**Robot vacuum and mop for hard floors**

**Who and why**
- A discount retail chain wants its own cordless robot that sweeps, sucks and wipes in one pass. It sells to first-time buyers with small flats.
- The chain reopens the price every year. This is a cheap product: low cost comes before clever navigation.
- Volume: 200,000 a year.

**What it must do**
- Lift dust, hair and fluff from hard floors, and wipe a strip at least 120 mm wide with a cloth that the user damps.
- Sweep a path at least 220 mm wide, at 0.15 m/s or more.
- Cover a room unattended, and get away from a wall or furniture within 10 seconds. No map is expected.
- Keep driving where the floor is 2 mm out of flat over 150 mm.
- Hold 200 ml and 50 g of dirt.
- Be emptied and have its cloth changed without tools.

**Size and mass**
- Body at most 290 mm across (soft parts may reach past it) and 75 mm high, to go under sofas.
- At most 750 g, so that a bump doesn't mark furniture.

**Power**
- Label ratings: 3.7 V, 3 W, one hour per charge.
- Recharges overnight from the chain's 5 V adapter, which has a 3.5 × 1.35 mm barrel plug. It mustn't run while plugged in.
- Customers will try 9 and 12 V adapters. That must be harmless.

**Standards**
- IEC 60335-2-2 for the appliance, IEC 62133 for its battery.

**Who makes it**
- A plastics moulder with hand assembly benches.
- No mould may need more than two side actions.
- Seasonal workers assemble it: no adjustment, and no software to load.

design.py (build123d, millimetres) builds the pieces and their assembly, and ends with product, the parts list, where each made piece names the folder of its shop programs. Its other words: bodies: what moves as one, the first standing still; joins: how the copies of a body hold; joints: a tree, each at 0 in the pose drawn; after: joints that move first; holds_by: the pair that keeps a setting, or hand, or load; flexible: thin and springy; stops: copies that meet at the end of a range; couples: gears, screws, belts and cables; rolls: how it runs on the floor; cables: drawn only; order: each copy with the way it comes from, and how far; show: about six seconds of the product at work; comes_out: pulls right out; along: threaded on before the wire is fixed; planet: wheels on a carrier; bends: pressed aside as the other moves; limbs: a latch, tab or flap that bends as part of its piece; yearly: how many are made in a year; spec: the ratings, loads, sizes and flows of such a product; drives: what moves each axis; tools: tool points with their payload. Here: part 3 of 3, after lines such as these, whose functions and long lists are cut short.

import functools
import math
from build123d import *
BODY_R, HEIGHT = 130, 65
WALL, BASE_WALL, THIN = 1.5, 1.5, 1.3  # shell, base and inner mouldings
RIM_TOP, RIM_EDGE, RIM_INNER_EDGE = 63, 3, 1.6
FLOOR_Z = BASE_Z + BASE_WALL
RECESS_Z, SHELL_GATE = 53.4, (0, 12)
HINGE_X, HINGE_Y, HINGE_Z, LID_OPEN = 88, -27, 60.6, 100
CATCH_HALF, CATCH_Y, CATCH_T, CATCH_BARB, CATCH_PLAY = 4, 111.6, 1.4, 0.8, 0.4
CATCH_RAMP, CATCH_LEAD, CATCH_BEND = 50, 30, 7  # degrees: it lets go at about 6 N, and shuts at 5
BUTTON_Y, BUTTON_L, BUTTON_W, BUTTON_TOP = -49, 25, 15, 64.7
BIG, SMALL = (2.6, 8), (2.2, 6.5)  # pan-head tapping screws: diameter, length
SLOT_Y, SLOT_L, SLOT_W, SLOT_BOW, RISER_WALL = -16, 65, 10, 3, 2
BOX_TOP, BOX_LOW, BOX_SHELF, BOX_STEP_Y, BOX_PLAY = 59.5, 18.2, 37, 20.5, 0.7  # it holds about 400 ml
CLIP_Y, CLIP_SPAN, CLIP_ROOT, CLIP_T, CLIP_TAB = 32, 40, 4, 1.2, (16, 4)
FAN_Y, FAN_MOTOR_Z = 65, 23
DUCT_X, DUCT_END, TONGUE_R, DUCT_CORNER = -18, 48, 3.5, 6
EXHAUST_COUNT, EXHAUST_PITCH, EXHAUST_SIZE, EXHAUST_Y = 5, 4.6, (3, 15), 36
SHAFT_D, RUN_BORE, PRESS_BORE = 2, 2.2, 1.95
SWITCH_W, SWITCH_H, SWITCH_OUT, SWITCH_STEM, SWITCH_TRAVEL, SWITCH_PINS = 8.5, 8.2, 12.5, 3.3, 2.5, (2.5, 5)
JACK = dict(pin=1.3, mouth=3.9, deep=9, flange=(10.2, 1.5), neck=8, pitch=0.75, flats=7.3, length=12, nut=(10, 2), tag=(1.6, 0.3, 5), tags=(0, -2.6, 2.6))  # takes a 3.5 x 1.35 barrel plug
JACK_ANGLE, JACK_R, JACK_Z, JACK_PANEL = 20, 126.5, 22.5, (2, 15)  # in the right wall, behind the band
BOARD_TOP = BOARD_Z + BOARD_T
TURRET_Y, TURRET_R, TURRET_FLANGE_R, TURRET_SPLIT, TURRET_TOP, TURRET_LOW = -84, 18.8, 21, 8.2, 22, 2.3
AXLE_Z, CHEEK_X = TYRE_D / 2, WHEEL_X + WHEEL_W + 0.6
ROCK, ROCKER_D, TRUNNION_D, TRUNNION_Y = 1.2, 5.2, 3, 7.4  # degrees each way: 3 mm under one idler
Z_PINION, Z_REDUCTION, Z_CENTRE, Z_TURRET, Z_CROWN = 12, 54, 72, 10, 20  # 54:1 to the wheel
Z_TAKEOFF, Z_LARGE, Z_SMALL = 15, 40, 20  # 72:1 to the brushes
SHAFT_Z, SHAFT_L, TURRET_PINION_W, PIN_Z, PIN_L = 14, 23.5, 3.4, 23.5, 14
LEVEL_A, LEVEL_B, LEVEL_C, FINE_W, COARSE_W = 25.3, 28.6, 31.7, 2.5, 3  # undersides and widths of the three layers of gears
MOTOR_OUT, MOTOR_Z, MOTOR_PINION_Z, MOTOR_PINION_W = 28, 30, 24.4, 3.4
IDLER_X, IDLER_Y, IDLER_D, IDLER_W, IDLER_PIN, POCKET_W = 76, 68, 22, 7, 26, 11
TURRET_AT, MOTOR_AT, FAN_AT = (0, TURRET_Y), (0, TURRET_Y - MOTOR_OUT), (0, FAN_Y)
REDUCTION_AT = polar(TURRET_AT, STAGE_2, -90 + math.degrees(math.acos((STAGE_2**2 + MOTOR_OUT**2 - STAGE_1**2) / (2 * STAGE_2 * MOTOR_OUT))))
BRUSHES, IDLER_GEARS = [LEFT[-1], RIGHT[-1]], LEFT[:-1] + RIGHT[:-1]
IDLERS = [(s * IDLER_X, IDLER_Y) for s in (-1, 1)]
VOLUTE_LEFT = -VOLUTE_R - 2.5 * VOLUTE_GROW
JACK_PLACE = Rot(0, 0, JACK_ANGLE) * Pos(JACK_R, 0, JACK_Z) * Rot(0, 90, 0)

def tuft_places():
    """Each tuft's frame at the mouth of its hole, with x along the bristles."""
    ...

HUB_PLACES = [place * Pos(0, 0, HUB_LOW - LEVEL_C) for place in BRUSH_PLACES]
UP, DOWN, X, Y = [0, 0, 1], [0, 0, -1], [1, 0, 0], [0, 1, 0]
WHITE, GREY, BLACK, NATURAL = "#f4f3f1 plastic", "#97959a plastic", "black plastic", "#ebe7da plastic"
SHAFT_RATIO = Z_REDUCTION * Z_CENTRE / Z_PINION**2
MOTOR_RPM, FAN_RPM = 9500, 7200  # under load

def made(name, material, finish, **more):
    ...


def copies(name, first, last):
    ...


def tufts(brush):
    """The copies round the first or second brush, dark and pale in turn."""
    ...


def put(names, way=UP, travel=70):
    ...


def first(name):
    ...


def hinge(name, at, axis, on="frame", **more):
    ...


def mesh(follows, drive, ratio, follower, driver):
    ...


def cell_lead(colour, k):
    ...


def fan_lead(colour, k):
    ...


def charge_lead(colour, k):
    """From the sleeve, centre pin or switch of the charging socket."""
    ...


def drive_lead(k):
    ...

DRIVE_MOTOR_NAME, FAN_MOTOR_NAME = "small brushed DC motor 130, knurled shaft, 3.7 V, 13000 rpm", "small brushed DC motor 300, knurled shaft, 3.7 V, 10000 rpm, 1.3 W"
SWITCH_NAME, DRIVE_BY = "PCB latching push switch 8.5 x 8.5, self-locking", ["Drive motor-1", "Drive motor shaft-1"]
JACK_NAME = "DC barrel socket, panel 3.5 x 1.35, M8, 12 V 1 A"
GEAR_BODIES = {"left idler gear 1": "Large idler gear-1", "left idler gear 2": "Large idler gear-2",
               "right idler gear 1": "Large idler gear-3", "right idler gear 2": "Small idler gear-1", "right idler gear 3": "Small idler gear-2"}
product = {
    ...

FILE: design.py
    "pieces": {
        **made("Base", "ABS", GREY), **made("Shell", "ABS", WHITE), **made("Front band", "ABS", WHITE), **made("Lid", "ABS", WHITE),
        **made("Hinge block", "acetal (POM)", WHITE), **made("Button", "ABS", WHITE),
        **made("Dust box", "ABS", "#b9c0c6 plastic"), **made("Box cover", "ABS", "#b9c0c6 plastic"), **made("Filter frame", "ABS", GREY),
        **made("Filter cloth", "felt", "white felt"), **made("Inlet seal", "foam", "black foam"), **made("Outlet seal", "foam", "black foam"),
        **made("Scraper", "TPE", "#c8c8c8 rubber"), **made("Clamp strip", "ABS", BLACK),
        **made("Motor clamp", "ABS", BLACK), **made("Impeller", "acetal (POM)", NATURAL), **made("Fan cover", "ABS", BLACK), **made("Cell strap", "ABS", BLACK),
        **made("Cell pad", "foam", "black foam"),
        **made("Gear case", "ABS", BLACK), **made("Gear cover", "ABS", BLACK),
        **made("Motor pinion", "acetal (POM)", NATURAL), **made("Reduction gear", "PA6", NATURAL), **made("Centre gear", "acetal (POM)", NATURAL),
        **made("Turret pinion", "acetal (POM)", NATURAL), **made("Crown gear", "PA6", NATURAL), **made("Large idler gear", "PA6", NATURAL),
        **made("Small idler gear", "acetal (POM)", NATURAL), **made("Brush gear", "acetal (POM)", NATURAL), **made("Drive shaft", "cold-heading steel C10C", "nickel"),
        **made("Turret", "acetal (POM)", BLACK), **made("Turret cover", "ABS", BLACK), **made("Thrust washer", "PET", WHITE),
        **made("Centring spring", "spring steel", "steel", flexible=True), **made("Rocker", "acetal (POM)", NATURAL), **made("Axle", "cold-heading steel C10C", "nickel"),
        **made("Drive wheel", "acetal (POM)", NATURAL), **made("Tyre", "rubber NR", "#d8d8d4 rubber"), **made("Idler wheel", "PP", BLACK),
        **made("Brush hub", "PP", BLACK), **made("Board", "FR4", "#d9c233 plastic"), **made("Mop cloth", "fabric", "white fabric"),
        **{name: {"bought": "tuft of nylon bristles 0.2 x 46, with its anchor", "material": "PA6", "finish": finish, "grams": 0.16, "flexible": True}
           for name, finish in (("Dark tuft", BLACK), ("Pale tuft", "#d6d6d6 plastic"))},
        "Hook patch": {"bought": "self-adhesive hook tape 22 x 28", "material": "fabric", "finish": "#e8e4d2 fabric", "grams": 0.4},
        "Drive motor": {"bought": DRIVE_MOTOR_NAME, "material": "steel", "finish": "zinc steel", "grams": 16.6},
        "Drive motor shaft": {"bought": DRIVE_MOTOR_NAME, "material": "steel", "finish": "steel", "grams": 0.27},
        "Fan motor": {"bought": FAN_MOTOR_NAME, "material": "steel", "finish": "zinc steel", "grams": 21.6},
        "Fan motor shaft": {"bought": FAN_MOTOR_NAME, "material": "steel", "finish": "steel", "grams": 0.24},
        "Cell": {"bought": "lithium-ion cell 18650, 3.7 V 1200 mAh, with 10k thermistor and four leads", "material": "steel", "finish": "#8d66b3 plastic", "grams": 35},
        "Switch": {"bought": SWITCH_NAME, "material": "pa66", "finish": BLACK, "grams": 0.97},
        "Switch stem": {"bought": SWITCH_NAME, "material": "pom", "finish": "white plastic", "grams": 0.13},
        "Charging socket": {"bought": JACK_NAME, "material": "pa6, glass-filled", "finish": BLACK, "grams": 0.79,
                            "threads": [{"male": True, "d": JACK["neck"], "pitch": JACK["pitch"], "from": [0, 0, -JACK["length"]], "to": [0, 0, 0]}]},
        "Socket contacts": {"bought": JACK_NAME, "material": "brass, nickel-plated", "finish": "nickel", "grams": 0.18},
        "Socket nut": {"bought": JACK_NAME, "material": "brass, nickel-plated", "finish": "nickel", "grams": 0.62,
                       "threads": [{"male": False, "d": JACK["neck"], "pitch": JACK["pitch"], "from": [0, 0, 0.1 - JACK_PANEL[0] - JACK["nut"][1]], "to": [0, 0, -0.1 - JACK_PANEL[0]]}]},
        "Charge header": {"bought": "JST PH header B3B-PH-K, 2 A", "material": "pa66", "finish": NATURAL, "grams": 0.15},
        "Charge plug": {"bought": "JST PH plug PHR-3, 2 A", "material": "pa66", "finish": NATURAL, "grams": 0.15},
        "Cell socket": {"bought": "JST PH header B4B-PH-K, 2 A", "material": "pa66", "finish": NATURAL, "grams": 0.2},
        "Cell plug": {"bought": "JST PH plug PHR-4, 2 A", "material": "pa66", "finish": NATURAL, "grams": 0.2},
        "Motor socket": {"bought": "JST PH header B2B-PH-K, 2 A", "material": "pa66", "finish": NATURAL, "grams": 0.1},
        "Motor plug": {"bought": "JST PH plug PHR-2, 2 A", "material": "pa66", "finish": NATURAL, "grams": 0.1},
        "Screw": {"bought": "TAPPING %gx%g" % BIG}, "Small screw": {"bought": "TAPPING %gx%g" % SMALL},
        "Gear pin": {"bought": f"ISO2338 {SHAFT_D}x{PIN_L}"}, "Idler pin": {"bought": f"ISO2338 {SHAFT_D}x{IDLER_PIN}"},
    },
    "bodies": {
        "frame": ["Base-1"],
        "turret": ["Turret-1", "Turret cover-1", *copies("Small screw", 13, 14)],
        "rocker": ["Rocker-1"],
        "drive wheel": ["Axle-1", "Crown gear-1", *copies("Drive wheel", 1, 2), *copies("Tyre", 1, 2)],
        "drive shaft": ["Drive shaft-1", "Turret pinion-1", "Centre gear-1"],
        "reduction gear": ["Reduction gear-1"],
        "drive rotor": ["Drive motor shaft-1", "Motor pinion-1"],
        **{name: [copy] for name, copy in GEAR_BODIES.items()},
        "left brush": ["Brush gear-1", "Brush hub-1", *tufts(1)],
        "right brush": ["Brush gear-2", "Brush hub-2", *tufts(2)],
        "fan": ["Fan motor shaft-1", "Impeller-1"],
        "left idler": ["Idler wheel-1"],
        "right idler": ["Idler wheel-2"],
        "lid": ["Lid-1"],
        "button": ["Button-1", "Switch stem-1"],
        "dust box": ["Dust box-1", "Box cover-1", "Filter frame-1", "Filter cloth-1", "Inlet seal-1", "Outlet seal-1"],
    },
    "joins": [
        ["Motor pinion-1", "Drive motor shaft-1", "press"], ["Turret pinion-1", "Drive shaft-1", "press"], ["Centre gear-1", "Drive shaft-1", "press"],
        ["Impeller-1", "Fan motor shaft-1", "press"], ["Button-1", "Switch stem-1", "press"],  # the shafts and the axle are knurled; the deck traps the button
        *[[name, "Axle-1", "press"] for name in ("Crown gear-1", *copies("Drive wheel", 1, 2))], ["Drive motor-1", "Gear cover-1", "snap"],
        *[[f"Tyre-{k}", f"Drive wheel-{k}", "press"] for k in (1, 2)],
        *[[f"Brush hub-{k}", f"Brush gear-{k}", "snap"] for k in (1, 2)],
        *[[name, f"Brush hub-{k}", "press"] for k in (1, 2) for name in tufts(k)],  # a wire anchor, which isn't drawn, bites into the hole
        *[[f"Idler pin-{k}", "Base-1", "snap"] for k in (1, 2)],
        ["Box cover-1", "Dust box-1", "snap"], ["Filter cloth-1", "Filter frame-1", "glue"], ["Inlet seal-1", "Dust box-1", "glue"], ["Outlet seal-1", "Dust box-1", "glue"],
        *[[name, "Board-1", "solder"] for name in ("Switch-1", "Charge header-1", "Cell socket-1", "Motor socket-1", "Motor socket-2")],
        ["Cell plug-1", "Cell socket-1", "press"], ["Charge plug-1", "Charge header-1", "press"], *[[f"Motor plug-{k}", f"Motor socket-{k}", "press"] for k in (1, 2)],
        *[[name, "Base-1", "glue"] for name in ("Hook patch-1", "Hook patch-2", "Cell pad-1")],  # self-adhesive
        *[["Mop cloth-1", f"Hook patch-{k}", "sew"] for k in (1, 2)],
    ],
    "joints": [
        hinge("drive shaft", (*TURRET_AT, LEVEL_B), UP),
        hinge("turret", (*TURRET_AT, TURRET_TOP), UP, on="drive shaft"),
        hinge("rocker", (*TURRET_AT, AXLE_Z), Y, on="turret", range=[-ROCK, ROCK], holds_by="load"),  # the floor sets it
        hinge("drive wheel", (*TURRET_AT, AXLE_Z), X, on="rocker"),
        hinge("reduction gear", (*REDUCTION_AT, LEVEL_A), UP),
        hinge("drive rotor", (*MOTOR_AT, MOTOR_Z), UP),
        *[hinge(name, (*at, LEVEL_C), UP) for name, at in zip(GEAR_BODIES, IDLER_GEARS)],
        *[hinge(name, (*at, LEVEL_C), UP) for name, at in zip(("left brush", "right brush"), BRUSHES)],
        hinge("fan", (*FAN_AT, FAN_MOTOR_Z), DOWN),
        *[hinge(name, (*at, IDLER_D / 2), X) for name, at in zip(("left idler", "right idler"), IDLERS)],
        hinge("lid", (0, HINGE_Y, HINGE_Z), X, range=[0, LID_OPEN], after={"catch": CATCH_BEND}, holds_by=["Lid-1", "Shell-1"]),
        {"name": "button", "type": "slide", "on": "frame", "moves": "button", "at": [0, BUTTON_Y, BOARD_TOP + SWITCH_H], "axis": DOWN, "range": [0, SWITCH_TRAVEL], "holds_by": ["Switch-1", "Switch stem-1"]},
        {"name": "dust box", "type": "slide", "on": "frame", "moves": "dust box", "at": [0, CLIP_Y, BOX_SHELF], "axis": UP, "range": [0, 50], "comes_out": True, "holds_by": "hand",
         "after": {"catch": CATCH_BEND, "lid": LID_OPEN}},  # it lies in its well, and the shut lid holds it down
    ],
    "limbs": [{"name": "catch", "of": "Lid-1", "box": [[-CATCH_HALF - 1, CATCH_Y - 3, RECESS_Z - 7], [CATCH_HALF + 1, CATCH_Y + 2, RIM_TOP - 1.6]],
               "at": [0, CATCH_Y - CATCH_T / 2, RIM_TOP - 1.6], "axis": [-1, 0, 0], "range": [0, CATCH_BEND]}],
    "stops": [{"joint": "lid", "at": 0, "between": ["Lid-1", "Shell-1"]}, {"joint": "lid", "at": LID_OPEN, "between": ["Lid-1", "Hinge block-1"]},
              {"joint": "dust box", "at": 0, "between": ["Dust box-1", "Shell-1"]}, *[{"joint": "rocker", "at": s * ROCK, "between": ["Axle-1", "Turret-1"]} for s in (-1, 1)]],
    "bends": [["Centring spring-1", "Turret-1"]],

    "couples": [
        {**mesh("drive wheel", "turret", Z_TURRET / Z_CROWN, "Crown gear-1", "Turret pinion-1"), "planet": True},
        mesh("reduction gear", "drive shaft", -Z_CENTRE / Z_PINION, "Reduction gear-1", "Centre gear-1"),
        mesh("drive rotor", "reduction gear", -Z_REDUCTION / Z_PINION, "Motor pinion-1", "Reduction gear-1"),
        mesh("left idler gear 1", "drive shaft", -Z_TAKEOFF / Z_LARGE, "Large idler gear-1", "Centre gear-1"),
        mesh("left idler gear 2", "left idler gear 1", -1, "Large idler gear-2", "Large idler gear-1"),
        mesh("left brush", "left idler gear 2", -1, "Brush gear-1", "Large idler gear-2"),
        mesh("right idler gear 1", "drive shaft", -Z_TAKEOFF / Z_LARGE, "Large idler gear-3", "Centre gear-1"),
        mesh("right idler gear 2", "right idler gear 1", -Z_LARGE / Z_SMALL, "Small idler gear-1", "Large idler gear-3"),
        mesh("right idler gear 3", "right idler gear 2", -1, "Small idler gear-2", "Small idler gear-1"),
        mesh("right brush", "right idler gear 3", -Z_SMALL / Z_LARGE, "Brush gear-2", "Small idler gear-2"),
    ],
    "drives": [
        {"joint": "drive shaft", "by": DRIVE_BY, "rated": 0.015, "peak": 0.056, "speed": round(6 * MOTOR_RPM / SHAFT_RATIO)},
        {"joint": "fan", "by": ["Fan motor-1", "Fan motor shaft-1"], "rated": 0.001, "peak": 0.004, "speed": 6 * FAN_RPM},
    ],
    "tools": [{"on": "Dust box-1", "at": [0, 0, BOX_LOW + THIN], "payload_kg": 0.05}],
    "rolls": {"along": [0, -1, 0], "wheels": [["drive wheel", "Tyre-1"], ["drive wheel", "Tyre-2"], ["left idler", "Idler wheel-1"], ["right idler", "Idler wheel-2"]], "driven_by": "drive wheel"},
    # Rails: 5 V 0.3 A from the charging socket (red, black) on J1, through the fuse F4, the clamp D5 and the diode D6 to the charger U1, which gives the cell 0.3 A.
    #   3.7 V 0.7 A from the cell (red, black) on BT1, through the protection U2, Q2, Q3 and the fuse F1.
    #   Its thermistor (white pair) returns to the board's ground, so nothing drains the cell once the protection has cut it off.
    # The button's switch SW1 opens and shuts Q1, which feeds both motors and the blue lamp: it is the only stop.
    #   It returns through the socket's break contact (grey lead), so a plug in the socket cuts the motors, whatever the button says.
    #   Drive motor, 0.3 A, and 0.45 for a moment at a wall: F2, R7, J3 and the blue pair. Fan motor, 0.32 A: F3, R8, J4 and the yellow and green pair.
    #   A stalled motor draws 1 to 1.3 A, which trips its own fuse; F2 trips by 0.7 A, so a half-jammed brush leaves 1.2 W in the winding at most.
    "cables": [cell_lead("red", 0), cell_lead("black", 1), cell_lead("white", 2), cell_lead("white", 3), fan_lead("yellow", 0), fan_lead("green", 1), drive_lead(0), drive_lead(1),
               charge_lead("black", 0), charge_lead("red", 1), charge_lead("grey", 2)],
    "order": [
        first("Base-1"),
        *[step for k in (1, 2) for step in ({"group": f"idler {k}", "steps": [first(f"Idler wheel-{k}"), put(f"Idler pin-{k}", X, 25)]}, put(f"@idler {k}", DOWN, 25))],
        put("Scraper-1"), put("Clamp strip-1"), put(copies("Small screw", 3, 5)),
        put(["Fan motor-1", "Fan motor shaft-1"]), put("Motor clamp-1"), put(copies("Small screw", 6, 7)), put("Impeller-1"), put("Fan cover-1"), put(copies("Screw", 9, 12)),
        {"group": "socket", "steps": [{"put": ["Charging socket-1", "Socket contacts-1"]}, put("Socket nut-1", list(-JACK_PLACE.z_axis.direction), 20)]}, put("@socket"),
        put("Cell pad-1"), put("Cell-1"), put("Cell strap-1"), put(copies("Screw", 13, 14)),
        {"group": "drive", "steps": [
            first("Gear case-1"), put(copies("Gear pin", 1, 6)), put("Thrust washer-1", DOWN),
            {"group": "shaft", "steps": [first("Drive shaft-1"), put("Turret pinion-1", DOWN, 10)]},
            put("Turret-1", DOWN), put("@shaft", DOWN), put("Centring spring-1"), put("Reduction gear-1"),
            put("Centre gear-1"),  # pressed down to its shoulder while an anvil backs the shaft through the open turret
            {"group": "axle", "steps": [
                first("Axle-1"), put("Rocker-1", X, 40), put("Crown gear-1", X, 20),
                *[step for k, way in ((1, X), (2, [-1, 0, 0])) for step in ({"group": f"wheel {k}", "steps": [first(f"Drive wheel-{k}"), put(f"Tyre-{k}", way, 10)]}, put(f"@wheel {k}", way, 20))]]},
            put("@axle", DOWN, 30), put("Turret cover-1", DOWN, 30), put(copies("Small screw", 13, 14), DOWN, 30),
            *[put(name) for name in GEAR_BODIES.values()], put(copies("Brush gear", 1, 2)), put("Gear cover-1"), put(copies("Small screw", 8, 12)),
            {"group": "motor", "steps": [{"put": DRIVE_BY}, put("Motor pinion-1", DOWN, 15)]}, put("@motor")]},
        put("@drive"), put(copies("Screw", 15, 18)),
        {"group": "board", "steps": [first("Board-1"), put(["Switch-1", "Switch stem-1"], UP, 20), put(["Charge header-1", "Cell socket-1", "Motor socket-1", "Motor socket-2"], UP, 20)]},
        put("@board"), put(copies("Small screw", 15, 17)), put(copies("Motor plug", 1, 2)), put("Charge plug-1"), put("Cell plug-1"), put("Button-1"),
        put("Front band-1"), put(copies("Screw", 7, 8), DOWN),
        {"group": "top", "steps": [
            first("Shell-1"),
            {"group": "dust box", "steps": [
                first("Dust box-1"), put(["Inlet seal-1", "Outlet seal-1"], DOWN, 30),
                {"group": "filter", "steps": [first("Filter frame-1"), put("Filter cloth-1", [0, -1, 0], 10)]}, put("@filter"), put("Box cover-1")]},
            put("@dust box"),
            {"group": "lid", "steps": [first("Lid-1"), *[{"put": [f"Hinge block-{k}"], "path": [[3 * s, 0, 0], [0, 0, -20]]} for k, s in ((1, -1), (2, 1))]]},
            put("@lid"), put(copies("Small screw", 1, 2), DOWN)]},
        put("@top"), put(copies("Screw", 1, 6), DOWN),
        *[step for k in (1, 2) for step in (
            {"group": f"brush {k}", "steps": [first(f"Brush hub-{k}"), *[put(name, list((HUB_PLACES[k - 1] * hole).x_axis.direction), 10) for name, hole in zip(tufts(k), tuft_places())]]},
            put(f"@brush {k}", DOWN, 25))],
        put(copies("Hook patch", 1, 2), DOWN, 20), put("Mop cloth-1", DOWN, 20),
    ],
    "show": [
        {"move": {"button": SWITCH_TRAVEL}, "seconds": 0.2},
        {"move": {"button": 1.5}, "seconds": 0.1},
        {"move": {"drive shaft": -2160, "turret": 2160, "fan": 3600}, "seconds": 2.4, "steady": True},
        {"move": {"drive shaft": -2520, "fan": 5400}, "seconds": 1.2, "steady": True},
        {"move": {"button": SWITCH_TRAVEL}, "seconds": 0.1},
        {"move": {"button": 0, "catch": CATCH_BEND}, "seconds": 0.2},
        {"move": {"lid": LID_OPEN}, "seconds": 1},
        {"move": {"dust box": 50, "catch": 0}, "seconds": 0.8},
    ],
    "spec": {"size": [2 * BODY_R, 2 * BODY_R, HEIGHT], "grams": 645, "volts": 3.7, "watts": 3, "run_hours": 1,
             "flows": [{"of": "air", "in": [0, SLOT_Y, FLOOR_Z], "out": [(VOLUTE_LEFT + DUCT_X) / 2, FAN_Y + EXHAUST_Y, FLOOR_Z]}]},
}
